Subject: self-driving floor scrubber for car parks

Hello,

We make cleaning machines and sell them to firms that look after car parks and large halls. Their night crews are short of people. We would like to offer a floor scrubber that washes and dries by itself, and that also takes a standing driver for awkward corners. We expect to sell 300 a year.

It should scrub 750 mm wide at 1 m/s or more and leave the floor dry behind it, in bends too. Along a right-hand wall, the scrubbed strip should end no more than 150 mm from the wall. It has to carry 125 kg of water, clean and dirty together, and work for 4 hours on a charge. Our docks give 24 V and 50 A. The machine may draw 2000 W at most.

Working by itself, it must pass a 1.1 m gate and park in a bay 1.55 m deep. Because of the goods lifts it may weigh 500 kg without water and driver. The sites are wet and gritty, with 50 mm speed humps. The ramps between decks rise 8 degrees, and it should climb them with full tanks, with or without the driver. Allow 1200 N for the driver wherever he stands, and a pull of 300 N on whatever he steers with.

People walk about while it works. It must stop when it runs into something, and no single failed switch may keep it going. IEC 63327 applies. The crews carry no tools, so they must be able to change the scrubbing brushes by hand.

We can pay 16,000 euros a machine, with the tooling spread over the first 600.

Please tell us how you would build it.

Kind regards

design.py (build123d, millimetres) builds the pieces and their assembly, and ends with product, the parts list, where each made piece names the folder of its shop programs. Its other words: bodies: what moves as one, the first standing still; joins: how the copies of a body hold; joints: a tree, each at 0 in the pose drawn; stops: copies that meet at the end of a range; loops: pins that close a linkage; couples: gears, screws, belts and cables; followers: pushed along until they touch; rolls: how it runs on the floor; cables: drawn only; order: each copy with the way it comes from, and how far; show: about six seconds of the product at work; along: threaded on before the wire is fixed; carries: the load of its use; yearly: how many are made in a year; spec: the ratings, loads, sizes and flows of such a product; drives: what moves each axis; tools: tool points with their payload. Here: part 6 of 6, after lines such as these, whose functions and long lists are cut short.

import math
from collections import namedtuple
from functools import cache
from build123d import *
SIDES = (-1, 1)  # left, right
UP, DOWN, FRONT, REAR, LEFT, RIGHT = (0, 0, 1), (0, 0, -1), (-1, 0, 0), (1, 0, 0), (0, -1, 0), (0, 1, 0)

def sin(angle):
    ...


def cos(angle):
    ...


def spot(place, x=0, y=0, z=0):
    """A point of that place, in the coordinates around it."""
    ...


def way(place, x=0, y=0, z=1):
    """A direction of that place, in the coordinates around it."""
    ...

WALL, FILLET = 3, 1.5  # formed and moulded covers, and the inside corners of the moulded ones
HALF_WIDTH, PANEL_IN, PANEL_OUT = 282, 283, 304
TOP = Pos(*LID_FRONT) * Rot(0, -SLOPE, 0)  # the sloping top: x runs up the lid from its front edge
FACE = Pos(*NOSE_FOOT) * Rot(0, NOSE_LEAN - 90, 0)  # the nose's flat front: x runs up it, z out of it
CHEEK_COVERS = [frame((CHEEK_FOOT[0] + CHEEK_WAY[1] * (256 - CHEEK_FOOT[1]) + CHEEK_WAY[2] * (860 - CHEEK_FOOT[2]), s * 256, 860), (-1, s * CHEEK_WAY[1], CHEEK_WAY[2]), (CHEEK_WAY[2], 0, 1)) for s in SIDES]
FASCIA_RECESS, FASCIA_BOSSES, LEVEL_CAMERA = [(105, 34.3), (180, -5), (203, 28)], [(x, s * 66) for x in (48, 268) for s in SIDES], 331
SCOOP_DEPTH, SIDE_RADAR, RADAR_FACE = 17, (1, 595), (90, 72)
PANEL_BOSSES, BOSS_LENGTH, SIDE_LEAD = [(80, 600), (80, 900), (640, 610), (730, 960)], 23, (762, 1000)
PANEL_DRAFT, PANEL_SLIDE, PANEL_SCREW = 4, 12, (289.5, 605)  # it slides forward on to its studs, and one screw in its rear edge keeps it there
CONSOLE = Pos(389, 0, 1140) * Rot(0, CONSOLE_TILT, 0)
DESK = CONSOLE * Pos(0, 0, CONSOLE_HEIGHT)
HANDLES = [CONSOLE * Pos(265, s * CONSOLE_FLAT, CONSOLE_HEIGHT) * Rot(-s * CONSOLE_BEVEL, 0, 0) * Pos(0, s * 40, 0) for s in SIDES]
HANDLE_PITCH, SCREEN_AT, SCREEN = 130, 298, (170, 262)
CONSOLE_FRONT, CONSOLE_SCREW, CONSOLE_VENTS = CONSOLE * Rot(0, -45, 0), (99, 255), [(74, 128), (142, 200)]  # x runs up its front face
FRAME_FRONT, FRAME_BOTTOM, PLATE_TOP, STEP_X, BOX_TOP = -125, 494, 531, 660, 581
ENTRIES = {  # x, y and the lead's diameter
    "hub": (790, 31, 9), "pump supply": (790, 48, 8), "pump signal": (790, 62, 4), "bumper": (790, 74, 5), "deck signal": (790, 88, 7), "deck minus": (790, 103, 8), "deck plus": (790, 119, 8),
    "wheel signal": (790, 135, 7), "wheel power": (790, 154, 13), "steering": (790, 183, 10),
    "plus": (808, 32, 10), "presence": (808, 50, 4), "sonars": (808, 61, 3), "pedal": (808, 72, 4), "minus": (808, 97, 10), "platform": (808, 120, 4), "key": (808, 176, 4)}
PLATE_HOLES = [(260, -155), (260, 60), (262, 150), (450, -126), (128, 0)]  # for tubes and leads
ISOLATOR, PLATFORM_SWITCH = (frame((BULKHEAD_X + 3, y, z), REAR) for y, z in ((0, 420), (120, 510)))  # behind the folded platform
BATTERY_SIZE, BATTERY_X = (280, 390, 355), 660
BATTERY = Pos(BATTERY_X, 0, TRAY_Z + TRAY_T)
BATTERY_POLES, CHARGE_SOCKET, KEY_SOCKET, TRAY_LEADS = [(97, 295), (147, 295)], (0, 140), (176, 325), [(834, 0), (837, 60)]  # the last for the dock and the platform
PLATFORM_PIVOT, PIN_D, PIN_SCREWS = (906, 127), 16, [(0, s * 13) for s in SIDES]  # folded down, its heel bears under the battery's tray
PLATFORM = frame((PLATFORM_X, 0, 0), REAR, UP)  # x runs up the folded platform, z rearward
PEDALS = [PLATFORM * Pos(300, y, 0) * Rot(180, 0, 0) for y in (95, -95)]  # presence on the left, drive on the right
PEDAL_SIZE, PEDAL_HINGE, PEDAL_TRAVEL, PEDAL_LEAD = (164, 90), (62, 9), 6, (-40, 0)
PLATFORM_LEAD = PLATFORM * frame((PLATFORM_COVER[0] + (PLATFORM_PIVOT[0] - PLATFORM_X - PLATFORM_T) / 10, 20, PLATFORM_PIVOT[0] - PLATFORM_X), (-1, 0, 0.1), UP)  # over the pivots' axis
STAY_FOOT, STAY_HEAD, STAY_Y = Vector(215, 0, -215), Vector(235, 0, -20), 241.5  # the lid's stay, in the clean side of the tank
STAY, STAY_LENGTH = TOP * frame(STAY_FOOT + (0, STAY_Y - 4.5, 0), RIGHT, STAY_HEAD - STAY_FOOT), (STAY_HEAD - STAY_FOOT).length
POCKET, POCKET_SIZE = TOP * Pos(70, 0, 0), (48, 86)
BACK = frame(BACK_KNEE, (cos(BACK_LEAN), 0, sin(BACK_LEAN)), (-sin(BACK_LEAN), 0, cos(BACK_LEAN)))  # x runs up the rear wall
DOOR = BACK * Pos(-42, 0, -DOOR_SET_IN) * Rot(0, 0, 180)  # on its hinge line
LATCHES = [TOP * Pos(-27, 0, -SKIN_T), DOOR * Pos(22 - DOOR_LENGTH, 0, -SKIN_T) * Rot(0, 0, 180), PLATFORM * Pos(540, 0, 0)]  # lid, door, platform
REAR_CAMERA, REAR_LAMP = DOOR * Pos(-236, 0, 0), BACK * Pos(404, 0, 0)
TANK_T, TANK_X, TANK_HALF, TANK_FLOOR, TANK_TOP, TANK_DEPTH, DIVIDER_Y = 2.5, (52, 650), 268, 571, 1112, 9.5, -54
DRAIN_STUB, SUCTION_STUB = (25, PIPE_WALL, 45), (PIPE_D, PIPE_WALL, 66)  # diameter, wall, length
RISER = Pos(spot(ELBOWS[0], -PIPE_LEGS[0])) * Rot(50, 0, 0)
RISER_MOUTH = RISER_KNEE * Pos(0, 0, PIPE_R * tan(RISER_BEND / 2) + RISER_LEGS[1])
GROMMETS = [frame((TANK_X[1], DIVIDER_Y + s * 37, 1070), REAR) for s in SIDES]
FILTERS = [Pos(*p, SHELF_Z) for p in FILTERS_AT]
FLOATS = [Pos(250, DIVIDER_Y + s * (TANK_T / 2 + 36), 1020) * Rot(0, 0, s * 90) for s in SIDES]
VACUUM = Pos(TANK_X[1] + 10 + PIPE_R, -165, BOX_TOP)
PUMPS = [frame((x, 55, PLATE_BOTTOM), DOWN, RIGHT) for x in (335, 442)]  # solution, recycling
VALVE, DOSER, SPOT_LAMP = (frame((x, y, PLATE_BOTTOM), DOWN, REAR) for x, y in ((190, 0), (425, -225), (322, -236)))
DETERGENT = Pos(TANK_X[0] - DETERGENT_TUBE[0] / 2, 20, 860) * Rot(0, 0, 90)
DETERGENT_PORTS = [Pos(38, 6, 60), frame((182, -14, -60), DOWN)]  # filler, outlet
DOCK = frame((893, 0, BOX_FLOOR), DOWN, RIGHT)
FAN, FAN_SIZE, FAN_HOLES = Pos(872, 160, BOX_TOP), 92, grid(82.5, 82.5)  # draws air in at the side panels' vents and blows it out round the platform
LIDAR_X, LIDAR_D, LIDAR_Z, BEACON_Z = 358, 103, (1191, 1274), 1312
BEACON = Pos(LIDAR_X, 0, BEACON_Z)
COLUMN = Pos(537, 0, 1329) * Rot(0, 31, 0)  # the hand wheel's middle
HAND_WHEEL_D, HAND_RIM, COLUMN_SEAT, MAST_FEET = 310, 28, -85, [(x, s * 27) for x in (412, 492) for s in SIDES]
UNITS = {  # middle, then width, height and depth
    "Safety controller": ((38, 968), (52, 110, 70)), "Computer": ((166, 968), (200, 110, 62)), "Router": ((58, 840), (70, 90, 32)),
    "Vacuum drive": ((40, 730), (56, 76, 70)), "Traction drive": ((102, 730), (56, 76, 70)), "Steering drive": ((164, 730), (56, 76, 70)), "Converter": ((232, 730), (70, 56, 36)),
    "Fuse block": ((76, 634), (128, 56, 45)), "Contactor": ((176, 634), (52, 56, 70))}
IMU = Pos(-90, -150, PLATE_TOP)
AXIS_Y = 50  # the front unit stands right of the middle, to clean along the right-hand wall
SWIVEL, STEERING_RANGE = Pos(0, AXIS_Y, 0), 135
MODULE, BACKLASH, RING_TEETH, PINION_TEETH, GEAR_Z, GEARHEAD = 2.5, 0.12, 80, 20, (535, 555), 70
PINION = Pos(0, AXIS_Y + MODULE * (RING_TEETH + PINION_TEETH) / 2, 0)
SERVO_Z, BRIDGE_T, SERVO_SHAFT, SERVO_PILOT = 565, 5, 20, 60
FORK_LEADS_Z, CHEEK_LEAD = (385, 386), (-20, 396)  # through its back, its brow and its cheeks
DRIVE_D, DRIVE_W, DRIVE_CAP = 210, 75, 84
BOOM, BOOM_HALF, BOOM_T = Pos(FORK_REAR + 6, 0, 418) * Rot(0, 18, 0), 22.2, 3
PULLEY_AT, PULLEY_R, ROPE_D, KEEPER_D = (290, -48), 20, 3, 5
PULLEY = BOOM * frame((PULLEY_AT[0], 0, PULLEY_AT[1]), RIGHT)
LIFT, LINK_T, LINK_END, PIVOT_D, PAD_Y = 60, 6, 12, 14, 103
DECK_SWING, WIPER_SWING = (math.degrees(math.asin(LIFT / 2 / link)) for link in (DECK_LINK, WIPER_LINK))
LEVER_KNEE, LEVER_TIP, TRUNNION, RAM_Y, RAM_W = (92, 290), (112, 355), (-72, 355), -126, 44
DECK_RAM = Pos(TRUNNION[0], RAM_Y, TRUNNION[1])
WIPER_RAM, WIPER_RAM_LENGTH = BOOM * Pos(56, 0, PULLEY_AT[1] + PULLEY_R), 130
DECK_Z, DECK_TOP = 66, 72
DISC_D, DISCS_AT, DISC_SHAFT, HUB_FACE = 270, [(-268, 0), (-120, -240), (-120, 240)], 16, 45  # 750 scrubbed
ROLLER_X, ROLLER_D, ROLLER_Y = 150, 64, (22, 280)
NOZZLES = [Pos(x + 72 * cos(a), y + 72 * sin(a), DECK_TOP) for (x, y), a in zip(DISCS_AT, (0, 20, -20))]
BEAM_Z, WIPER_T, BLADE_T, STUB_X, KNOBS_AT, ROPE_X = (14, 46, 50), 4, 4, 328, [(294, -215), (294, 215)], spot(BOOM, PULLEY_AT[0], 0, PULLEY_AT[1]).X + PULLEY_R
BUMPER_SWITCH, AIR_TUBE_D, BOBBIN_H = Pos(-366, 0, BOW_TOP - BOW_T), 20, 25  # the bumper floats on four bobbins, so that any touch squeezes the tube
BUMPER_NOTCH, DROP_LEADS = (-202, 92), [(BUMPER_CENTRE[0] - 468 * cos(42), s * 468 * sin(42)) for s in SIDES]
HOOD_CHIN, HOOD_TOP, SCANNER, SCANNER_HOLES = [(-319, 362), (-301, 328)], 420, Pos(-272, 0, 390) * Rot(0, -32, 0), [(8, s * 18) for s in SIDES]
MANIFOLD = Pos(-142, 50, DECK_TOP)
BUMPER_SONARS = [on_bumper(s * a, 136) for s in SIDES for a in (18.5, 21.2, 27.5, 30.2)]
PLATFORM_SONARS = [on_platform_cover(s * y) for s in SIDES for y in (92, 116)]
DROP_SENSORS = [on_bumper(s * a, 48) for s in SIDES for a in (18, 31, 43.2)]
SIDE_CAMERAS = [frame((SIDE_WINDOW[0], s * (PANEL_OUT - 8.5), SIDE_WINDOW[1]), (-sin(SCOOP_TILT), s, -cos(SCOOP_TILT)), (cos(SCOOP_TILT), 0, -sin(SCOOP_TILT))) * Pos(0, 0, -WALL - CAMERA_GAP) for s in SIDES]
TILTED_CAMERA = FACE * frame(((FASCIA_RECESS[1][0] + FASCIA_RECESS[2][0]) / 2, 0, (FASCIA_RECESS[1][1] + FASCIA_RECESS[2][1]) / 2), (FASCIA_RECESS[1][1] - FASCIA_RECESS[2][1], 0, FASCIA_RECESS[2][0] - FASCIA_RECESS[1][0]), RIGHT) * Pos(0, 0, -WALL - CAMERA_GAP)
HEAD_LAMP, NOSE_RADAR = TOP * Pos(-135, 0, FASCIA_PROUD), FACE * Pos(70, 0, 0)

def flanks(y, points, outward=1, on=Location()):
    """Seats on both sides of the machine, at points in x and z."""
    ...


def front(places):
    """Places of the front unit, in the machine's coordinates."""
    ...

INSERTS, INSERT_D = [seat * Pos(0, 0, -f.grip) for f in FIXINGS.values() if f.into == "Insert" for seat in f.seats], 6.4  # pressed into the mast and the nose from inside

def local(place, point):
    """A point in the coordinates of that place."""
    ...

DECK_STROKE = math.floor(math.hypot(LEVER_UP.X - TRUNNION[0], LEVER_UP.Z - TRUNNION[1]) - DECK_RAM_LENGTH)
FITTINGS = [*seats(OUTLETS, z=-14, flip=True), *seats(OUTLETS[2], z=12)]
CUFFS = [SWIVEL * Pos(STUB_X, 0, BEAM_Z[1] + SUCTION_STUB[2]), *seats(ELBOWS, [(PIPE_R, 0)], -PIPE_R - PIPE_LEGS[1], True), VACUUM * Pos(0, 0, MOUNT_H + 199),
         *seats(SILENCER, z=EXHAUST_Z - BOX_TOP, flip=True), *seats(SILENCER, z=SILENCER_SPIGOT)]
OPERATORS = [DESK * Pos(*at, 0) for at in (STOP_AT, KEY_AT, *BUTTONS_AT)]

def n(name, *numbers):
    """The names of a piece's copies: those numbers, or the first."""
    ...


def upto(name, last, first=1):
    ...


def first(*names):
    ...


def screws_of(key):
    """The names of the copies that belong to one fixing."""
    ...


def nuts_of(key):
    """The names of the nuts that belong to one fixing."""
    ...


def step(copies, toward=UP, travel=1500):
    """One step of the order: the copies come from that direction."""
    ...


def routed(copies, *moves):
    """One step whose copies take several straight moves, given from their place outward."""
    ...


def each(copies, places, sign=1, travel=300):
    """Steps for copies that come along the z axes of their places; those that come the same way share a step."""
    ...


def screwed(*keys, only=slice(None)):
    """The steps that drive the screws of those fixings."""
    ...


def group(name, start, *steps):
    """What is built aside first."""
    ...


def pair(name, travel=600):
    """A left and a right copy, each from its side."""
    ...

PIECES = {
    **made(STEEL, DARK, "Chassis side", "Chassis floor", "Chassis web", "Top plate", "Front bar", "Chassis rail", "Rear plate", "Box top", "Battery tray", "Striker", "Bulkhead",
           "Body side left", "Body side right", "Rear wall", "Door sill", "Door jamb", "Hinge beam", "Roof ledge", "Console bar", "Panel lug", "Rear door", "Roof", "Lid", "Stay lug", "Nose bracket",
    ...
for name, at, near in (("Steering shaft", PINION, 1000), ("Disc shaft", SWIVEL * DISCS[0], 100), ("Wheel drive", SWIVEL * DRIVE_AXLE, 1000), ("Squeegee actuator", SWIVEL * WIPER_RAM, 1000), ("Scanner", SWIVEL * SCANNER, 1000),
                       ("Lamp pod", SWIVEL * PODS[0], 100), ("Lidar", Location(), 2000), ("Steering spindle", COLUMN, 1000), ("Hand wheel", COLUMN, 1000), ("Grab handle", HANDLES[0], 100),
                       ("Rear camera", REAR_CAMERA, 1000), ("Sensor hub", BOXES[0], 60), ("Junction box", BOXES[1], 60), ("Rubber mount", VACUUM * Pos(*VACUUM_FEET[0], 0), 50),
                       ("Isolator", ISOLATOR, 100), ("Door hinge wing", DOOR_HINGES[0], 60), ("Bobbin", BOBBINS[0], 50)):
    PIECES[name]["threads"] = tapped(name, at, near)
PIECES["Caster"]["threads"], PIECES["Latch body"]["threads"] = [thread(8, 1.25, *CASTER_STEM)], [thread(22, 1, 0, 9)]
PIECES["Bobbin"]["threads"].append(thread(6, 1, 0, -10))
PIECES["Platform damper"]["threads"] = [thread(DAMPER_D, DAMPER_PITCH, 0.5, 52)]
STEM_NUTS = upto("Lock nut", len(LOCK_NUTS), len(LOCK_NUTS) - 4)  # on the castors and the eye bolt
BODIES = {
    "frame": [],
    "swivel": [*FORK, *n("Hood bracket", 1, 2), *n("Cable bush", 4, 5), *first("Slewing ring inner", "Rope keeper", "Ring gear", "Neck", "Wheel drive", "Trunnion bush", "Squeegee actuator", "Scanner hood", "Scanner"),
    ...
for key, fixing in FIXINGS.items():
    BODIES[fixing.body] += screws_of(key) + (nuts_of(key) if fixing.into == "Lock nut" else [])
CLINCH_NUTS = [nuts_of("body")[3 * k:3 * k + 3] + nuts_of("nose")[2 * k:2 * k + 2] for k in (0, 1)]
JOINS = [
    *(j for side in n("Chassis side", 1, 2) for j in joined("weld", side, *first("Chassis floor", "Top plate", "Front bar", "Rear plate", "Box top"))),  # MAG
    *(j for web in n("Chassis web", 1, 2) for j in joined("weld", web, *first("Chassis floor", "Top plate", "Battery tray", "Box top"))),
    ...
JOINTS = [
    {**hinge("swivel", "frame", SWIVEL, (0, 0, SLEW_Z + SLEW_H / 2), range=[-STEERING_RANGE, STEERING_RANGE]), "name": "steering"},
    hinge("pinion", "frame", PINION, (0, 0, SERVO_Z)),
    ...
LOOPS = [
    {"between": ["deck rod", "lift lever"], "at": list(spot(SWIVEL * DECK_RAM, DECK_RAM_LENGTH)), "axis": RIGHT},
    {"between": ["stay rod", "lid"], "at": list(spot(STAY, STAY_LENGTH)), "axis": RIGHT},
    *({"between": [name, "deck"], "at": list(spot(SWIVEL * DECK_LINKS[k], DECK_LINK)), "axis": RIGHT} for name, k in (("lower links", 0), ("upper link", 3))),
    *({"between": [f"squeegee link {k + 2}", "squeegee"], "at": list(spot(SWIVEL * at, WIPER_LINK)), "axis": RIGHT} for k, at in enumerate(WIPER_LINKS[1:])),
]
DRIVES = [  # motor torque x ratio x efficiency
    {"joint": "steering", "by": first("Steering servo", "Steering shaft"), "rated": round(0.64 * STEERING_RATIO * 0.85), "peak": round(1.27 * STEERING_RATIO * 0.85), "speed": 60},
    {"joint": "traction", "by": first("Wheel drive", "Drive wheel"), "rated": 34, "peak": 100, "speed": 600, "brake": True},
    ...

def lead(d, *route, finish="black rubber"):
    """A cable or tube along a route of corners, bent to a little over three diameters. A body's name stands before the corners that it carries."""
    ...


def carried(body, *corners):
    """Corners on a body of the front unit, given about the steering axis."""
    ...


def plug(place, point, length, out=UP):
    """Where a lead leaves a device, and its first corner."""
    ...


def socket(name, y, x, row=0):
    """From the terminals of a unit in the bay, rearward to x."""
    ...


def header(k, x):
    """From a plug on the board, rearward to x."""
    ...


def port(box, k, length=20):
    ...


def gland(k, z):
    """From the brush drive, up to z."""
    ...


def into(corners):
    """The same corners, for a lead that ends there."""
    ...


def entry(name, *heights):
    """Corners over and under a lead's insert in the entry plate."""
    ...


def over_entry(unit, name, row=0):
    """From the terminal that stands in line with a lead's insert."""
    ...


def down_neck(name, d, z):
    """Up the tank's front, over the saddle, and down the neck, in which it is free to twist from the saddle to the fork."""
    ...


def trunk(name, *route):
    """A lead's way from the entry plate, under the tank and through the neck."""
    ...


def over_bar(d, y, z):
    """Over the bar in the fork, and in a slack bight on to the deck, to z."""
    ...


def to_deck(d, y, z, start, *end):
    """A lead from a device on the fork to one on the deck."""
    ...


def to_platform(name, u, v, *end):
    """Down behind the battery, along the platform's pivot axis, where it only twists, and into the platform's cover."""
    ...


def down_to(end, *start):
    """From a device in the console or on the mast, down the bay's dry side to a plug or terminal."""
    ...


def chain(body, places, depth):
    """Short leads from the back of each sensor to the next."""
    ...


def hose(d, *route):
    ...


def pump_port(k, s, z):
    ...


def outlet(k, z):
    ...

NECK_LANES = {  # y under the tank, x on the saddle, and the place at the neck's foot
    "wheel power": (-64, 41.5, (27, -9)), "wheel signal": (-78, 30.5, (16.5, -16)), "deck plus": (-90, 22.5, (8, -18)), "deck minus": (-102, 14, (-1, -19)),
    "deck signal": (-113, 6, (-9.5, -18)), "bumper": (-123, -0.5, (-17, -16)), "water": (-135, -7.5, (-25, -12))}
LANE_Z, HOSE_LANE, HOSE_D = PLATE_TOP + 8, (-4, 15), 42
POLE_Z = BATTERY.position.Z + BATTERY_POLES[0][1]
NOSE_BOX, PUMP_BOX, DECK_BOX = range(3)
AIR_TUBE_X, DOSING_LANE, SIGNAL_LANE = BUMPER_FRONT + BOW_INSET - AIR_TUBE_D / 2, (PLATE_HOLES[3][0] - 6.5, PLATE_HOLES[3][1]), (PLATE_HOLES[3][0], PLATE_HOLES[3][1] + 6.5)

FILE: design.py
# Rails.
#   24 V, 150 A: battery, isolator, main fuse, two contactors in series, and back to the fuse block's switched bus (25 mm2, single cores).
#   The key works the battery's management: with the key out the poles are dead, and the isolator parts them for service.
#   Switched bus, a fuse and a cable each: traction drive (25 A, 60 A peak; 2 x 6 mm2), steering drive (15 A, 30 A peak; 2 x 2.5), vacuum drive (21 A; 2 x 4),
#   brush drive (27 A, 50 A peak; two cores of 10), pump box (5 A; 2 x 1.5).
#   Steady bus, which stays on in an emergency stop: safety controller (2 A), IO board (3 A), converter (8 A), fan.
#   12 V, 10 A and 5 V, 4 A: converter to the computer and the router, which feed the screen, the lidar, the cameras and the sensor hub.
#   Charging, 48 A: dock contacts to the battery's fused port (two cores of 16 mm2); its management keeps them dead until it is docked.
# Drivers. CAN runs from the computer by the IO board and the bay's three drives to the pump box, and from the board to the deck box and the brush drive.
#   Wheel drive: traction drive, by a motor cable (3 x 6 mm2) and one for brake and encoder. Steering servo and its encoder: steering drive. Vacuum motor: vacuum drive.
#   Three discs, two rollers, two actuators: brush drive on the deck, a channel, a gland and a cable each (2 x 1.5 mm2 for a disc, 2 x 0.75 for the others).
#   Pumps, valve, doser, projection lamp: outputs of the pump box. Scanner, pods, bumper sonars and drop sensors: the deck box.
#   Radars, front cameras, head lamp, inertial unit: sensor hub. Floats, buttons, drive pedal, steering sensor, rear sonars, beacon and sounder, rear lamp: IO board.
# Stop. The stop button, the bumper switch, the presence pedal and the platform switch reach the safety controller on two channels each. It works both contactors and reads their mirror contacts.
#   They open on a stop, on a touch of the bumper, and when the platform is down with nobody on the pedal: all drives and pumps are cut, the water valve shuts and the wheel's brake falls in.
#   The machine drives by itself only with the platform folded.
RED = "#c0281e plastic"
CABLES = [
    # supply
    lead(10, (ENTRIES["plus"][0], BATTERY_POLES[1][0], POLE_Z - 11), (ENTRIES["plus"][0], BATTERY_POLES[1][0], 405), *into(plug(ISOLATOR, (42, -15, -30), 24, REAR)), finish=RED),
    lead(10, *over_entry("Fuse block", "plus", 1), *entry("plus", 525), *into(plug(ISOLATOR, (ENTRIES["plus"][1], 35, -33), 20, RIGHT)), finish=RED),
    lead(10, *over_entry("Fuse block", "minus", 1), *entry("minus", POLE_Z + 11)),
    lead(10, *socket("Fuse block", 63, 771), *into(socket("Contactor", 159, 771, 1)), finish=RED),
    lead(10, *socket("Contactor", 163, 770), *into(socket("Contactor", 226, 770)), finish=RED),
    lead(10, *socket("Contactor", 219, 828, 1), *into(socket("Fuse block", 109, 828, 1)), finish=RED),
    *(lead(9, spot(DOCK, y), (DOCK.position.X, y, 88), (TRAY_LEADS[0][0], y, 120), *into(plug(BATTERY, (BATTERY_SIZE[0] / 2 + 4, y, CHARGE_SOCKET[1]), TRAY_LEADS[0][0] - 804, REAR)), finish=finish)
      for y, finish in ((-4.7, "black rubber"), (4.7, RED))),
    lead(12, *socket("Fuse block", 35, 777), *into(socket("Traction drive", 92, 777))),
    lead(10, *socket("Fuse block", 125, 770, 1), *into(socket("Steering drive", 155, 770))),
    lead(10, *socket("Fuse block", 43, 770, 1), *into(socket("Vacuum drive", 39, 770))),
    lead(5, *socket("Fuse block", 134, 742, 1), *into(socket("Converter", 209, 742))),
    lead(5, *socket("Fuse block", 134, 757), *into(header(5, 757))),
    lead(4, *socket("Fuse block", 79, 752, 1), *into(socket("Safety controller", 37, 752))),
    lead(3, *socket("Fuse block", 112, 880), *into(plug(FAN, (0, -FAN_SIZE / 2, 12), 26, LEFT))),
    lead(5, *socket("Converter", 246, 747), *into(socket("Computer", 233, 747))),
    lead(5, *socket("Converter", 203, 742), *into(socket("Router", 63, 742))),
    # key and safety circuit
    lead(4, *plug(OPERATORS[1], (0, 0, -36), 20, DOWN), (700, -140, 1095), (780, 41, 1030), *entry("key", 679, 555), (818, KEY_SOCKET[0], 530), *into(plug(BATTERY, (BATTERY_SIZE[0] / 2 + 4, *KEY_SOCKET), 14, REAR))),
    lead(5, *down_to(socket("Safety controller", 21, 756, 1), *plug(OPERATORS[0], (0, 0, -36), 20, DOWN), (756, 20, 1030))),
    lead(4, *socket("Safety controller", 51, 766, 1), *into(socket("Contactor", 196, 766, 1))),
    lead(4, *socket("Safety controller", 57, 752, 1), *into(socket("Contactor", 230, 752, 1))),
    lead(4, *socket("Safety controller", 58, 757), *into(header(2, 757))),
    lead(4, *socket("Safety controller", 51, 752), *entry("platform", 747, PLATFORM_SWITCH.position.Z), spot(PLATFORM_SWITCH, 0, 0, -24)),
    lead(4, *socket("Safety controller", 21, 756), *entry("presence", 701), *to_platform("presence", 1.5, -2.3, *into(plug(PEDALS[0], (*PEDAL_LEAD, 0), 22, DOWN)))),
    lead(5, *socket("Safety controller", 45, 756), *entry("bumper", 669), *trunk("bumper", *over_bar(5, -6, 200), *carried("deck", (-318, 0, 200), (-318, 0, 146)), spot(SWIVEL * BUMPER_SWITCH, 18, 0, -8))),
    # signals
    lead(4, *socket("Computer", 227, 744), *into(header(15, 744))),
    lead(5, *socket("Computer", 74, 747), *into(socket("Router", 76, 747))),
    lead(4, *socket("Steering drive", 174, 757), *into(header(6, 757))),
    lead(4, *socket("Traction drive", 116, 768), *into(socket("Steering drive", 141, 768))),
    lead(4, *socket("Vacuum drive", 29, 802), *into(socket("Traction drive", 79, 802))),
    lead(4, *over_entry("Vacuum drive", "pump signal"), *entry("pump signal", 566), (640, ENTRIES["pump signal"][1], 566), (*SIGNAL_LANE, 566), (*SIGNAL_LANE, 462), *into(port(PUMP_BOX, 10, 31))),
    lead(4, *header(8, 711), *entry("pedal", 635), *to_platform("pedal", 1.5, 2.3, *into(plug(PEDALS[1], (*PEDAL_LEAD, 0), 22, DOWN)))),
    lead(3, *header(1, 737), *entry("sonars", 657), *to_platform("sonars", -2.3, 0, spot(PLATFORM, 200, 40, 12), spot(PLATFORM, 400, 116, 13), *into(plug(PLATFORM_SONARS[3], (0, 0, -15), 10, DOWN)))),
    *chain("platform", [PLATFORM_SONARS[k] for k in (3, 2, 0, 1)], 15),
    # trunks; the vacuum motor's lead crosses the partition at its top
    lead(10, *socket("Vacuum drive", 51, 771), (771, 30, 1024), (776, -106, 1032), (800, -106, 668), spot(VACUUM, 45 * cos(43), 45 * sin(43), 668 - BOX_TOP)),
    lead(10, *over_entry("Steering drive", "steering"), *entry("steering", LANE_Z), (660, 188, LANE_Z), (500, 188, 560), (122, 188, 560), (80, 254, 560), (16, 254, 560), *into(plug(PINION, (0, 44, SERVO_Z + 182), 35, RIGHT))),
    lead(13, *socket("Traction drive", 106, 780), *entry("wheel power", 622), *trunk("wheel power", *carried("swivel", (10, -52, 255), (10, -52, DRIVE_D / 2 + 60)))),
    lead(7, *socket("Traction drive", 123, 765), *entry("wheel signal", 596), *trunk("wheel signal", *carried("swivel", (-6, -52, 270), (-6, -52, DRIVE_D / 2 + 60)))),
    lead(8, *over_entry("Fuse block", "deck plus"), *trunk("deck plus", *over_bar(8, -35, 205), *into(gland(9, 205))), finish=RED),
    lead(8, *over_entry("Fuse block", "deck minus"), *trunk("deck minus", *over_bar(8, -25, 216), *into(gland(4, 216)))),
    lead(7, *header(0, 735), *entry("deck signal", 660), *trunk("deck signal", *over_bar(7, -15, 228), *into(port(DECK_BOX, 0, 120)))),
    lead(9, *socket("Router", 85, 797), *entry("hub", 597, LANE_Z), (640, 20, LANE_Z), (330, -178, LANE_Z), (18, -178, LANE_Z), (18, -178, 640), *into(port(NOSE_BOX, 3, 79))),
    lead(8, *over_entry("Fuse block", "pump supply"), *entry("pump supply", 555), (640, 40, 555), (*PLATE_HOLES[3], 555), (*PLATE_HOLES[3], 440), *into(port(PUMP_BOX, 8, 53))),
    # under the top plate
    *(lead(5, *port(PUMP_BOX, k, 46), (spot(at).X + s * 48, 60, 447), (spot(at).X + s * 48, 120, 489), spot(at, 65, s * 31, 34)) for k, at, s in ((4, PUMPS[0], 1), (6, PUMPS[1], -1))),
    lead(4, *port(PUMP_BOX, 2, 36), (190, -60, 457), *into(plug(VALVE, (0, 15, 44), 30, RIGHT))),
    lead(4, *port(PUMP_BOX, 11, 30), *into(plug(DOSER, (0, 30, 38), 22))),
    lead(4, *port(PUMP_BOX, 0, 22), *into(plug(SPOT_LAMP, (0, -24, 36), 14, LEFT))),
    # nose
    lead(4, *port(NOSE_BOX, 1, 24), *into(plug(IMU, (0, 0, 22), 32))),
    lead(4, *port(NOSE_BOX, 8, 120), *into(plug(FACE, (LEVEL_CAMERA, 0, -2 * WALL - 3), 30, DOWN))),

    lead(4, *port(NOSE_BOX, 5, 110), *into(plug(TILTED_CAMERA, (0, 0, -12), 20, DOWN))),
    lead(4, *port(NOSE_BOX, 0, 60), *into(plug(NOSE_RADAR, (0, 0, 0), 40, DOWN))),
    lead(4, *port(NOSE_BOX, 2, 140), *into(plug(HEAD_LAMP, (0, 0, 0), 50, DOWN))),
    lead(4, *port(NOSE_BOX, 6, 34), *into(plug(flanks(PANEL_OUT, [SIDE_RADAR])[0], (0, 0, -WALL - 12), 30, DOWN))),
    lead(4, *port(NOSE_BOX, 4, 90), (-80, -60, 650), (-80, 200, 620), *into(plug(flanks(PANEL_OUT, [SIDE_RADAR])[1], (0, 0, -WALL - 12), 40, DOWN))),
    # console, mast, tank and rear
    lead(4, *down_to(header(14, 740), *plug(OPERATORS[4], (0, 0, -36), 20, DOWN), (740, 216, 1006))),
    *chain("frame", OPERATORS[2:], 36),
    lead(4, *down_to(header(11, 740), *plug(REAR_LAMP, (-9, 0, -28), 48, FRONT), (834, 36, 1004), (740, 60, 990))),
    lead(5, *down_to(socket("Computer", 98, 752), *plug(DESK, (SCREEN_AT + 60, 70, -26), 30, DOWN))),
    lead(5, *down_to(socket("Computer", 140, 747), (LIDAR_X + 46, -4, LIDAR_Z[0]), (428, -4, 1155), (445, -4, 1126), (725, 133, 1126))),
    lead(4, *down_to(header(12, 740), spot(BEACON, 0, 0, -12), (LIDAR_X, 0, 1286), (423, 0, 1286), (423, 4, 1132), (700, 4, 1132), (735, 63, 1080))),
    lead(4, *down_to(header(13, 747), *plug(COLUMN, (0, 0, COLUMN_SEAT - 26), 30, DOWN), (470, -1, 1137), (600, -1, 1137), (700, -1, 1124), (730, 105, 1057))),
    lead(4, *down_to(header(10, 757), *plug(FLOATS[0], (0, 0, 12), 14), (330, GROMMETS[0].position.Y, 1070), spot(GROMMETS[0], 0, 0, 40), (757, 39, 1036))),
    lead(4, *down_to(header(3, 745), *plug(FLOATS[1], (0, 0, 12), 14), (330, GROMMETS[1].position.Y, 1070), spot(GROMMETS[1], 0, 0, 40), (745, 55, 1044))),
    lead(4, *down_to(socket("Computer", 85, 746), *plug(SIDE_CAMERAS[0], (40, 0, -3), 20, REAR), (SIDE_LEAD[0], -290, SIDE_LEAD[1]), (SIDE_LEAD[0], -230, SIDE_LEAD[1]), (SIDE_LEAD[0], -130, 1024), (SIDE_LEAD[0], 45, 1024))),
    lead(4, *down_to(socket("Computer", 251, 744), *plug(SIDE_CAMERAS[1], (40, 0, -3), 20, REAR), (SIDE_LEAD[0], 290, SIDE_LEAD[1]), (SIDE_LEAD[0], 249, SIDE_LEAD[1]))),
    lead(4, "door", *plug(REAR_CAMERA, (0, 0, 0), 15, DOWN), spot(DOOR, -215, 40, -15), spot(DOOR, -60, 40, -15), "frame", (880, 40, 600), (845, 45, 600), *into(socket("Router", 32, 768))),
    # front unit
    lead(6, *gland(3, 170), *carried("deck", (DISCS_AT[0][0] - 20, -90, 170), (DISCS_AT[0][0] - 8, -34, 170))),
    lead(6, *gland(5, 155), *carried("deck", (DISCS_AT[1][0] - 33, DISCS_AT[1][1] + 11.5, 155))),
    lead(6, *gland(8, 150), *carried("deck", (-214, -80, 150), (-214, 170, 150), (DISCS_AT[2][0] - 28, DISCS_AT[2][1] - 21, 150))),
    lead(5, *gland(0, 138), *carried("deck", (-190, -145, 138), (-100, -145, 100), (100, -145, 100), (ROLLER_X, -160, 100), (ROLLER_X, 90 - ROLLER_Y[1], 100))),
    lead(5, *gland(2, 140), *carried("deck", (-205, -148, 140), (-205, 145, 140), (-100, 145, 100), (100, 145, 100), (ROLLER_X, 160, 100), (ROLLER_X, ROLLER_Y[1] - 90, 100))),
    to_deck(5, -52, 205, ["deck actuator", *plug(SWIVEL * DECK_RAM, (0, 0, 24), 17), *carried("swivel", (CHEEK_LEAD[0], RAM_Y, CHEEK_LEAD[1]), (CHEEK_LEAD[0], -52, CHEEK_LEAD[1]))], *carried("deck", (-205, -150, 205)), *into(gland(6, 190))),
    to_deck(5, -44, 205, ["swivel", spot(SWIVEL * WIPER_RAM, -21), *carried("swivel", (85, 0, 387), (60, -44, 387), (-10, -44, 375))], *carried("deck", (-214, -110, 205)), *into(gland(7, 195))),
    lead(4, *gland(1, 212), *carried("deck", (-285, -90, 212), (-285, 90, 212)), *into(port(DECK_BOX, 1, 80))),
    to_deck(4, 4, 212, ["swivel", *plug(SWIVEL * SCANNER, (-8, 0, -35), 20, DOWN), *carried("swivel", (-200, 0, 342), (-120, 0, 388.6), (-44, 0, 388.6))], *into(port(DECK_BOX, 2, 105))),
    *(to_deck(4, y, 204, carried("swivel", (-174, s * 112, 400), (-160, s * 112, 400), (-160, s * 20, 400), (-120, s * 2.4, 384.4), (x, s * 2.4, 384.4)), *into(port(DECK_BOX, k, 95))) for s, x, y, k in ((-1, -52, 12, 4), (1, -52, 20, 6))),
    lead(4, *port(DECK_BOX, 5, 41), *carried("deck", (-385, 135, 143)), *into(plug(SWIVEL * BUMPER_SONARS[4], (0, 0, -15), 10, DOWN))),
    lead(4, *port(DECK_BOX, 3, 24), *carried("deck", (-325, 60, 126), (-325, -115, 126), (-385, -135, 143)), *into(plug(SWIVEL * BUMPER_SONARS[0], (0, 0, -15), 10, DOWN))),
    *(c for k in (0, 1) for c in (*chain("deck", front(BUMPER_SONARS[4 * k:4 * k + 4]), 15), *chain("deck", front(DROP_SENSORS[3 * k:3 * k + 3]), 14))),
    *(lead(3, "deck", *plug(SWIVEL * BUMPER_SONARS[4 * k + 3], (0, 0, -15), 10, DOWN), *carried("deck", (*at, 120), (*at, 48)), spot(SWIVEL * DROP_SENSORS[3 * k + 2], 0, 0, -14)) for k, at in enumerate(DROP_LEADS)),
    hose(6, *carried("deck", (AIR_TUBE_X, 0, (DECK_Z + DECK_TOP + AIR_TUBE_D) / 2), (AIR_TUBE_X, 0, BUMPER_SWITCH.position.Z - 9)), spot(SWIVEL * BUMPER_SWITCH, -18, 0, -9)),
    # the squeegee's rope
    {"d": ROPE_D, "finish": "stainless steel", "through": [["squeegee rod", list(spot(SWIVEL * WIPER_RAM, WIPER_RAM_LENGTH + LIFT + PIVOT_D / 2)), list(way(BOOM, 1, 0, 0))],
                                                           ["swivel", list(spot(SWIVEL * BOOM, PULLEY_AT[0], 0, PULLEY_AT[1] + PULLEY_R)), list(way(BOOM, 1, 0, 0))],
                                                           ["swivel", [ROPE_X, AXIS_Y, PULLEY.position.Z], DOWN], ["squeegee", [ROPE_X, AXIS_Y, DECK_TOP + 35], DOWN]]},
    # air: squeegee, waste tank, vacuum motor, silencer
    hose(HOSE_D, *carried("squeegee", (STUB_X, 0, BEAM_Z[1] + SUCTION_STUB[2])), *carried("swivel", (STUB_X, 0, 248), (*HOSE_LANE, 248)), "frame", (HOSE_LANE[0], AXIS_Y + HOSE_LANE[1], 610),
         *into(plug(CUFFS[1], (0, 0, 0), 124))),
    *(hose(HOSE_D, CUFFS[k].position, CUFFS[k + 1].position) for k in (2, 4)),
    # water: clean side, pump, dosing tee, valve, manifold, nozzles; waste side, pump, filters; detergent
    hose(8, *outlet(1, 466), (335, 60, 415), *into(pump_port(0, 1, 415))),
    hose(8, *pump_port(0, -1, 416), (300, -54, 416), (300, -54, 507), *into(plug(VALVE, (66, 0, 16), 28, REAR))),
    hose(8, spot(VALVE, -36, 0, 16), (*PLATE_HOLES[4], 507), (*PLATE_HOLES[4], 560), (100, NECK_LANES["water"][0], 560), *down_neck("water", 8, 560), *over_bar(8, 36, 215)[:2], *into(["deck", *plug(SWIVEL * MANIFOLD, (0, 0, 30), 110)])),
    hose(6, "deck", *plug(SWIVEL * MANIFOLD, (-16, 0, 14), 20, FRONT), spot(SWIVEL * NOZZLES[0], 10, 38, 48), *into(plug(SWIVEL * NOZZLES[0], (0, 0, 24), 24))),
    *(hose(6, "deck", *plug(SWIVEL * MANIFOLD, (0, s * 18, 14), 100 - s * 50, (0, s, 0)), *into(plug(SWIVEL * at, (0, 0, 24), 30))) for s, at in zip(SIDES, NOZZLES[1:])),
    hose(8, *outlet(0, 400), *into(pump_port(1, -1, 400))),
    hose(8, *pump_port(1, 1, 412), (440, 90, 412), (340, 150, 440), *into(outlet(2, 458))),
    hose(8, *plug(FITTINGS[3], (0, 0, 16), 27.5), spot(FILTERS[1] * Rot(0, 0, -13), 58, 0, 14)),
    hose(8, spot(FILTERS[1], 0, -58, 14), spot(FILTERS[0], 0, 58, 14)),  # the fine filter runs out into the clean side
    hose(4, *plug(DETERGENT * DETERGENT_PORTS[1], (0, 0, -8), 24), (40, 236, 740), (40, 236, 550), (90, 226, 550), (125, 176, 550), (330, 176, 550), (*DOSING_LANE, 550), (*DOSING_LANE, 493), (DOSING_LANE[0], -195, 493), *into(plug(DOSER, (10, -12, 30), 10, LEFT))),
    hose(4, *plug(DOSER, (-10, -12, 30), 16, LEFT), (345, -197, 466), (285, -197, 466), (285, -125, 466), (240, -115, 466), (240, -58, 466), *into(plug(VALVE, (50, 34, 16), 24, RIGHT))),
]

OUT_OF_TOP, OUT_OF_BACK, OUT_OF_FACE = way(TOP), way(BACK), way(FACE)
ORDER = [
    group("chassis", "Chassis floor-1", step(n("Chassis web", 1, 2)), step("Battery tray-1"), step(n("Chassis rail", 1, 2), FRONT), step("Top plate-1"), step("Bearing seat-1", DOWN), step("Front bar-1", FRONT),
          step("Box top-1"), step("Striker-1", REAR), *pair("Chassis side"), step("Rear plate-1", REAR), step("Partition-1"), step("Kerb-1")),
    {"put": ["@chassis"]},
    step(upto("Rubber mount", 4)), *screwed("mounts"), step("Dock contacts-1", DOWN, 60), step([*upto("Wide cable bush", 5), *n("Bridge dowel", 1, 2), "Silencer-1"]), *screwed("dock", "silencer"),
    step("Battery-1", REAR), *screwed("battery"), step(["Cable bush-1", "Wide cable bush-8"], UP, 30),
    group("bulkhead", "Bulkhead-1", step("Isolator-1", FRONT), *screwed("isolator"), step("Platform switch-1", REAR), step("Switch nut-1", FRONT)), step("@bulkhead", REAR), *screwed("bulkhead"),
    *(routed([f"Platform damper-{k}", f"Damper plunger-{k}"], (0, 0, 25), (600, 0, 0)) for k in (1, 2)), routed(n("Damper nut", 1, 2), (0, 0, 50), (600, 0, 0)),
    group("platform cover", "Platform cover-1", step(n("Platform post", 1, 2), FRONT), *each(upto("Sonar", 12, 9), PLATFORM_SONARS), step("Cable bush-6", way(PLATFORM_LEAD))),
    group("platform", "Platform-1", step("@platform cover", REAR), *screwed("platform cover"), step("Tread mat-1", FRONT), *(step([f"Pedal base-{k}", f"Pedal treadle-{k}"], FRONT) for k in (1, 2)), *screwed("pedals")),
    {**routed("@platform", (16, 0, 0), (0, 0, 5), (600, 0, 0)), "turn": {"at": [PLATFORM_PIVOT[0], 0, PLATFORM_PIVOT[1]], "axis": RIGHT, "angle": 74}}, *pair("Platform pin"), *screwed("platform pins"),
    routed(["Latch body-3", "Latch cam-3"], (-79, 0, 0), (0, 100, 0), (0, 0, 900)), step("Ring nut-8", REAR), step("Entry plate-1"), *screwed("entry plate"),
    *pair("Stub axle"), *screwed("axles"),
    *(s for k, out in ((1, LEFT), (2, RIGHT)) for s in (
        group(f"wheel {k}", f"Rear wheel-{k}", step([f"Bearing outer-{2 * k - 1}", f"Bearing inner-{2 * k - 1}"], -Vector(out), 100), step(f"Bearing spacer-{k}", out, 100),
              step([f"Bearing outer-{2 * k}", f"Bearing inner-{2 * k}"], out, 100)), step(f"@wheel {k}", out, 200))),
    *pair("Circlip"), *pair("Wheel cap"), *screwed("wheel caps"), *pair("Cap badge"),
    step(first("Slewing ring outer", "Slewing ring inner"), DOWN), *screwed("slewing ring"), step(first("Ring gear", "Sensor hub")), *screwed("steering stop"),
    group("valve", "Water valve-1", step("Dosing tee-1", REAR)), step("@valve", DOWN),
    step([*n("Pump", 1, 2), *first("Junction box", "Doser", "Projection lamp")], DOWN), *screwed("pumps", "valve", "doser", "spot lamp", "sensor hub", "pump box"),
    group("fork", "Fork crown-1", step(n("Fork cheek", 1, 2), DOWN), step("Fork back-1", REAR), step("Fork brow-1", FRONT), step("Fork apron-1", FRONT), *pair("Pivot pad"), *pair("Fork flare"),
          step("Actuator ear-1", LEFT), step("Boom-1", REAR), step("Lead bar-1", DOWN)),
    group("lower links", "Link tube-1", step("Deck link-1", LEFT), step("Deck link-2", RIGHT)),
    *(group(f"tray {k}", f"Debris tray-{k}", step(n("Tray insert", 2 * k - 1, 2 * k)), step(f"Tray lip-{k}")) for k in (1, 2)),
    *(group(f"hub {k}", f"Brush hub-{k}", step(upto("Magnet", 3 * k, 3 * k - 2), DOWN), *screwed(f"pegs {k}")) for k in (1, 2, 3)),
    group("bow", "Bumper bow-1", step("Bumper switch-1", DOWN), *screwed("bumper switch"), step("Bumper middle-1"), step("Bumper left-1"), step("Bumper right-1"), step(upto("Limiter", 6)), *screwed("bumper"),
          step(upto("Wall roller", 4)), step(upto("Long bush", 4)), *screwed("bumper rollers"), step(nuts_of("bumper rollers"), DOWN)),
    group("deck", "Deck plate-1", step([*n("Link tower", 1, 2), *upto("Bow post", 4), *upto("Cover post", 4)]), step(["Front rim-1", *n("Side rim", 1, 2)], DOWN),
          *(step([f"Disc motor-{k}", f"Disc shaft-{k}"]) for k in (1, 2, 3)), *screwed("disc motors"), step([*upto("Nozzle", 3), *upto("Bobbin", 4), *n("Grommet", 4, 5), "Junction box-2", *first("Manifold", "Brush drive")]),
          *screwed("manifold", "deck box", "brush drive"),
          *(step(f"@hub {k}", DOWN) for k in (1, 2, 3)), step(upto("Shaft washer", 4, 2), DOWN), *screwed("hub 1", "hub 2", "hub 3"), *(step([f"Disc brush-{k}", f"Catch ring-{k}"], DOWN) for k in (1, 2, 3)),
          step("Roller hanger-1", DOWN), *screwed("roller hanger"), step("Roller pin-1", LEFT), *pair("Roller brush"),
          *(step([f"Roller drive-{k}", f"Roller shaft-{k}"], out) for k, out in ((1, LEFT), (2, RIGHT))), *screwed("roller drives"), step("@tray 1", DOWN), step("@tray 2", DOWN), step(upto("Thumb screw", 4)),
          step(["Front skirt-1", *n("Side skirt", 1, 2)], DOWN), step(["Front skirt band-1", *n("Side skirt band", 1, 2)], DOWN), *screwed("front skirt", "side skirts"), step("Air tube-1"), step("@bow"), *screwed("bow")),
    group("beam", "Beam top-1", step(first("Beam rear wall", "Beam front wall"), DOWN), step([*n("Beam post", 1, 2), "Suction stub-1"]),
          step("Rear blade-1", REAR), step("Rear band-1", REAR), step("Front blade-1", FRONT), step("Front band-1", FRONT), *screwed("rear blade", "front blade")),
    *(group(f"castor {k}", [f"Caster-{k}", f"Caster wheel-{k}"], step(f"Thin nut-{k}")) for k in (1, 2, 3, 4)),
    group("squeegee", "Squeegee carrier-1", step(n("Link tower", 3, 4)), *(step(f"@castor {k}", DOWN) for k in (1, 2, 3, 4)), step("Eye bolt-1"), step(STEM_NUTS[:4]), step(STEM_NUTS[4], DOWN),
          step(upto("Wall roller", 8, 5)), step(upto("Long bush", 8, 5)), *screwed("carrier rollers"), step(nuts_of("carrier rollers"), DOWN), step("@beam", DOWN), step([*n("Star knob", 1, 2), "Hose cuff-1"])),
    group("hood", "Scanner hood-1", step("Scanner-1", way(SCANNER)), *screwed("scanner")),
    *(group(f"pod {k}", f"Pod bracket-{k}", step(f"Lamp pod-{k}"), *screwed("pods", only=slice(2 * k - 2, 2 * k))) for k in (1, 2)),
    group("squeegee actuator", first("Squeegee actuator", "Squeegee rod"), step("Rope nipple-1", LEFT)),
    group("front unit", "@fork", routed("Cable bush-4", (-15, 0, 0), (0, 0, -600)), step("Cable bush-5", FRONT), step("Neck-1"), *screwed("neck"),
          *(routed(f"Wide cable bush-{k}", Vector(out) * 12, (0, 0, -600)) for k, out in ((6, RIGHT), (7, LEFT))),
          step("@squeegee actuator", -way(BOOM)), *screwed("squeegee actuator"), step("Pulley-1", -way(BOOM)), *screwed("pulley"), step(nuts_of("pulley"), RIGHT), step("Rope keeper-1", LEFT),
          step("@lower links", DOWN), step(first("Wheel drive", "Drive wheel"), DOWN), *screwed("wheel drive"),
          step("@deck", DOWN), step("@squeegee", DOWN),
          step(["Lift lever-1", *n("Squeegee link", 1, 2)], LEFT, 20), step(["Deck link-3", *n("Squeegee link", 3, 4)], RIGHT, 20),
          *(routed(n("Pivot bush", *copies), Vector(out) * 13, (0, 0, over), Vector(out) * 600)
            for copies, out, over in (((1, 2, 3, 4, 13, 14), LEFT, 32), ((5, 6, 7, 8, 15, 16), RIGHT, 32), ((9, 10), LEFT, 64), ((11, 12), RIGHT, 64))),
          *screwed("fork pivots", "deck pivots", "squeegee pivots"),
          *each(upto("Sonar", 8), BUMPER_SONARS), *each(upto("Drop sensor", 6), DROP_SENSORS), step("Deck cover-1"), *screwed("deck cover"),
          step(first("Deck actuator", "Deck rod"), LEFT), step(["Trunnion bush-1", "Long bush-9"], LEFT), step(nuts_of("rod eye"), REAR), *screwed("trunnion", "rod eye"),
          step(n("Hood bracket", 1, 2), FRONT), *screwed("hood brackets"), step("@hood", FRONT), step("@pod 1", LEFT), step("@pod 2", RIGHT),
          *screwed("pod brackets")),
    step("@front unit", DOWN, 600), *screwed("ring gear"),
    group("servo", first("Steering servo", "Steering shaft"), step("Pinion-1", DOWN), step("Shaft washer-1", DOWN), *screwed("pinion")),
    step("Servo bridge-1"), *screwed("bridge"), step("@servo"), *screwed("servo"), step("Inertial unit-1"), *screwed("imu"),
    group("detergent box", "Detergent tube-1", *pair("Detergent end")),
    group("tank", "Tank shell-1", step("@detergent box", FRONT), step("Saddle-1", FRONT), step([*n("Tank runner", 1, 2), *n("Sump tube", 1, 2)], DOWN), step(upto("Outlet socket", 3)), step("Elbow-1", FRONT), step(["Elbow-2", *n("Drain stub", 1, 2), "Hose holder-1"], REAR), step(first("Filter shelf", "Riser")),
          step("Tank divider-1"), step([*n("Float bracket", 1, 2), *n("Tank baffle", 1, 2)]), *pair("Tank side"), step("Stay boss-1"), step("Tank top-1"),
          step(first("Stay tube", "Stay rod"), way(STAY, 1, 0, 0)), *(routed(copies, (0, -24, 0), way(STAY, 1, 0, 0) * 400) for copies in ("Pivot bush-17", screws_of("stay foot"))),
          step([*upto("Tube fitting", 3), "Grommet-3"], DOWN), step(["Tube fitting-4", "Filler cap-1"]), *each(n("Hose cuff", 2, 3), CUFFS[1:3], travel=30),
          routed("Strainer-1", (0, 0, 20), (-110, -60, 0), (0, 0, 700)), step(["Strainer-2", *n("Filter head", 1, 2)]), *screwed("filters"), step(first("Fine cartridge", "Coarse cartridge")), step(n("Filter bowl", 1, 2)),
          routed(first("Float cage", "Float ball"), (-24, 0, 0), (0, -40, 0), (-225, 0, 0), (0, -15, 0), (-110, 0, 0), (0, 0, 400)),
          routed("Filter bag-1", way(RISER * RISER_MOUTH) * 22, (-48, 0, 43), OUT_OF_TOP * 400), {"put": ["Drawstring-1"], "in_place": "tied"}, step(n("Float switch", 1, 2)), *screwed("floats")),
    group("vacuum", "Vacuum motor-1", step("Hose cuff-4"), step("Hose cuff-5", DOWN)), step("Hose cuff-6"), step("@vacuum"), *screwed("vacuum"),
    step("@tank"), step(n("Sump plug", 1, 2), DOWN, 40), *(routed(screws_of("tank")[k:k + 3], (0, 0, -80), Vector(out) * 500) for k, out in ((0, LEFT), (3, RIGHT))),
    *(s for k in (1, 2) for s in (group(f"drain {k}", f"Drain hose-{k}", step(f"Hose clip-{k}", FRONT, 60)), step(f"@drain {k}", REAR))), step(n("Grommet", 1, 2), REAR),
    step("Bay panel-1"), *screwed("bay"), step(upto("Standoff", 4), REAR), step([*first(*UNITS), "Contactor-2", "IO board-1"], REAR), *screwed(*UNITS, "board"), step("Fan-1"), *screwed("fan"),
    *(group(f"{side} panel", f"Side panel {side}-1", step([*upto("Panel post", 4 * k, 4 * k - 3), f"Side radar-{k}"], out)) for k, side, out in ((1, "left", RIGHT), (2, "right", LEFT))),
    group("console", "Console-1", step(first("Touchscreen", "Stop label", "Key switch") + upto("Push button", 3), way(DESK)), step("Stop button-1", way(DESK)), step(upto("Ring nut", 5), -way(DESK))),
    group("door", "Rear door-1", *(step([f"Door hinge leaf-{k}", f"Door hinge wing-{k}"], -OUT_OF_BACK) for k in (1, 2)), step(first("Rear camera", "Door hook"), OUT_OF_BACK), *screwed("rear camera", "door wings")),
    group("body", "Rear wall-1", step("Body side left-1", LEFT), step("Body side right-1", RIGHT), step(["Door sill-1", *n("Door jamb", 1, 2)], FRONT), step([*n("Roof ledge", 1, 2), "Console bar-1"], way(DESK)), *pair("Panel lug"),
          *pair("Body corner"), step(n("Console lug", 1, 2), way(CONSOLE_FRONT)), step(n("Camera bracket", 1, 2), LEFT), step(n("Camera bracket", 3, 4), RIGHT),
          step([*CLINCH_NUTS[0], "Cable bush-2"], RIGHT, 30), step([*CLINCH_NUTS[1], "Cable bush-3"], LEFT, 30),
          step("Rear lamp-1", OUT_OF_BACK), step("Ring nut-6", -OUT_OF_BACK), step("@door", OUT_OF_BACK), *screwed("door hinges"), step(["Latch body-2", "Latch cam-2"], -OUT_OF_BACK, 100), step("Ring nut-7", OUT_OF_BACK),
          step("@console", way(DESK)), *each(n("Grab handle", 1, 2), HANDLES), *screwed("handles", "console", "console front"), *each(n("Depth camera", 1, 2), SIDE_CAMERAS), *screwed("side cameras")),
    step("@body"), *screwed("body"),
    *(group(f"mast {side}", f"Mast {side}-1", routed(n("Insert", k, k + 2), OUT_OF_TOP * 4, Vector(out) * 200), routed(n("Insert", k + 4, k + 6), way(COLUMN) * -4, Vector(out) * 200))
      for k, side, out in ((1, "left", RIGHT), (2, "right", LEFT))),
    group("mast", "@mast right", step("Beacon-1"), routed("Ring nut-9", (0, 0, -20), (0, -200, 0)), step(["Lidar-1", *n("Mast spacer", 1, 2)], LEFT), step("@mast left", LEFT), *screwed("mast halves", "lidar"),
          step(first("Steering sensor", "Steering spindle"), way(COLUMN)), *screwed("steering sensor"),
          step("Hand wheel-1", way(COLUMN)), *screwed("hand wheel"), step("Hub cover-1", way(COLUMN)), *screwed("hub cover"), step("Roof-1", -OUT_OF_TOP), step("Hinge beam-1", -OUT_OF_TOP), *screwed("mast")),
    step("@mast", OUT_OF_TOP), *screwed("roof"),
    group("lid", "Lid-1", *(step([f"Hinge leaf-{k}", f"Hinge wing-{k}"], -OUT_OF_TOP) for k in (1, 2)), step(first("Stay lug", "Lid rib"), -OUT_OF_TOP), step("Lid gasket-1", -OUT_OF_TOP)),
    routed("@lid", OUT_OF_TOP * 22, way(TOP, -1, 0, 0.3) * 700), *screwed("lid hinges"), step(n("Hinge cover", 1, 2), OUT_OF_TOP), *screwed("hinge covers", "cover ribs"),
    *(routed(copies, (0, -24, 0), way(TOP, local(TOP, POCKET.position).X - STAY_HEAD.X, 24 - STAY_Y, 0), OUT_OF_TOP * 400) for copies in ("Pivot bush-18", screws_of("stay head"))), step("Pocket handle-1", OUT_OF_TOP),
    {**routed(first("Latch body", "Latch cam"), OUT_OF_TOP * -12, way(TOP, -400, 0, 0)), "turn": {"at": list(LATCHES[0].position), "axis": list(OUT_OF_TOP), "angle": 180}}, step("Latch bezel-1", OUT_OF_TOP),
    group("nose bracket", "Nose bracket-1", step("Camera bridge-1", -OUT_OF_FACE), step("Depth camera-3", way(TILTED_CAMERA)), *screwed("tilted camera")),
    group("fascia", "Fascia-1", step("Radar cover-1", FRONT), step("Head lamp-1", OUT_OF_TOP)),
    group("nose", "Nose-1", *each(upto("Insert", 12, 9), INSERTS[8:], -1, 60), step("Front radar-1", OUT_OF_FACE), step("@nose bracket", REAR), step("@fascia", OUT_OF_FACE), *screwed("fascia"), step("Level camera-1", -OUT_OF_FACE), *screwed("level camera"),
          *each(n("Cheek cover", 1, 2), CHEEK_COVERS), *screwed("cheek covers")),
    step("@nose", FRONT), *screwed("nose bracket", "nose"), routed("Nose floor-1", (0, 0, -12), (-600, 0, 0)), *screwed("nose floor"),
    *(routed(f"@{side} panel", way(CONSOLE, PANEL_SLIDE, 0, 0), Vector(out) * 600) for side, out in (("left", LEFT), ("right", RIGHT))), *screwed("side panels"),
]

SPIN = {"disc 1": 1080, "disc 2": -1080, "disc 3": 1080, "roller 1": 1800, "roller 2": -1800}  # the paired discs gather inward at their leading edges
product = {
    "name": "Autonomous floor scrubber, 750 mm",
    "yearly": 300,
    "pieces": PIECES,
    "bodies": BODIES,
    "joins": JOINS,
    "joints": JOINTS,
    "loops": LOOPS,
    "couples": [{"follows": "pinion", "drive": "steering", "ratio": -RING_TEETH / PINION_TEETH, "between": first("Pinion", "Ring gear")},
                {"follows": "squeegee", "drive": "squeegee lift", "ratio": 2 * WIPER_SWING / LIFT, "cable": True}],
    "followers": [{"joint": f"damper {k}", "between": [f"Damper plunger-{k}", "Platform-1"], "toward": -1} for k in (1, 2)],
    "stops": [{"joint": "platform", "at": 90, "between": first("Platform", "Battery tray")}, {"joint": "platform", "at": 0, "between": first("Platform", "Striker")}],
    "rolls": {"along": FRONT, "wheels": [["traction", "Drive wheel-1"], ["rear wheel 1", "Rear wheel-1"], ["rear wheel 2", "Rear wheel-2"]]},
    "drives": DRIVES,
    "cables": CABLES,
    "order": ORDER,
    "show": [{"move": {"deck lift": DECK_STROKE, "squeegee lift": LIFT}, "seconds": 0.7}, {"move": {"deck lift": 0, "squeegee lift": 0}, "seconds": 0.7},
             {"move": {"roll": 600, **SPIN}, "seconds": 2, "steady": True},
             {"move": {"steering": 90, "hand wheel": 180, **{k: 1.5 * v for k, v in SPIN.items()}}, "seconds": 1.2},
             {"move": {"steering": -90, "hand wheel": -180, **{k: 2.5 * v for k, v in SPIN.items()}}, "seconds": 2},
             {"move": {"steering": 0, "hand wheel": 0, **{k: 3 * v for k, v in SPIN.items()}}, "seconds": 1.2}],
    "tools": [{"on": "Tank shell-1", "at": [sum(TANK_X) / 2, 0, 780], "payload_kg": 125}],  # both tanks full
    "carries": [{"on": ["Tank shell-1"], "newtons": 1230}],
    "spec": {"size": [1370, 962, 1417], "grams": 400000, "volts": 24, "watts": 2000, "run_hours": 4,
             "loads": [{"joint": "platform", "newtons": 1200}, {"on": "Hand wheel-1", "newtons": 300, "way": REAR, "at": list(COLUMN.position)}]},
}
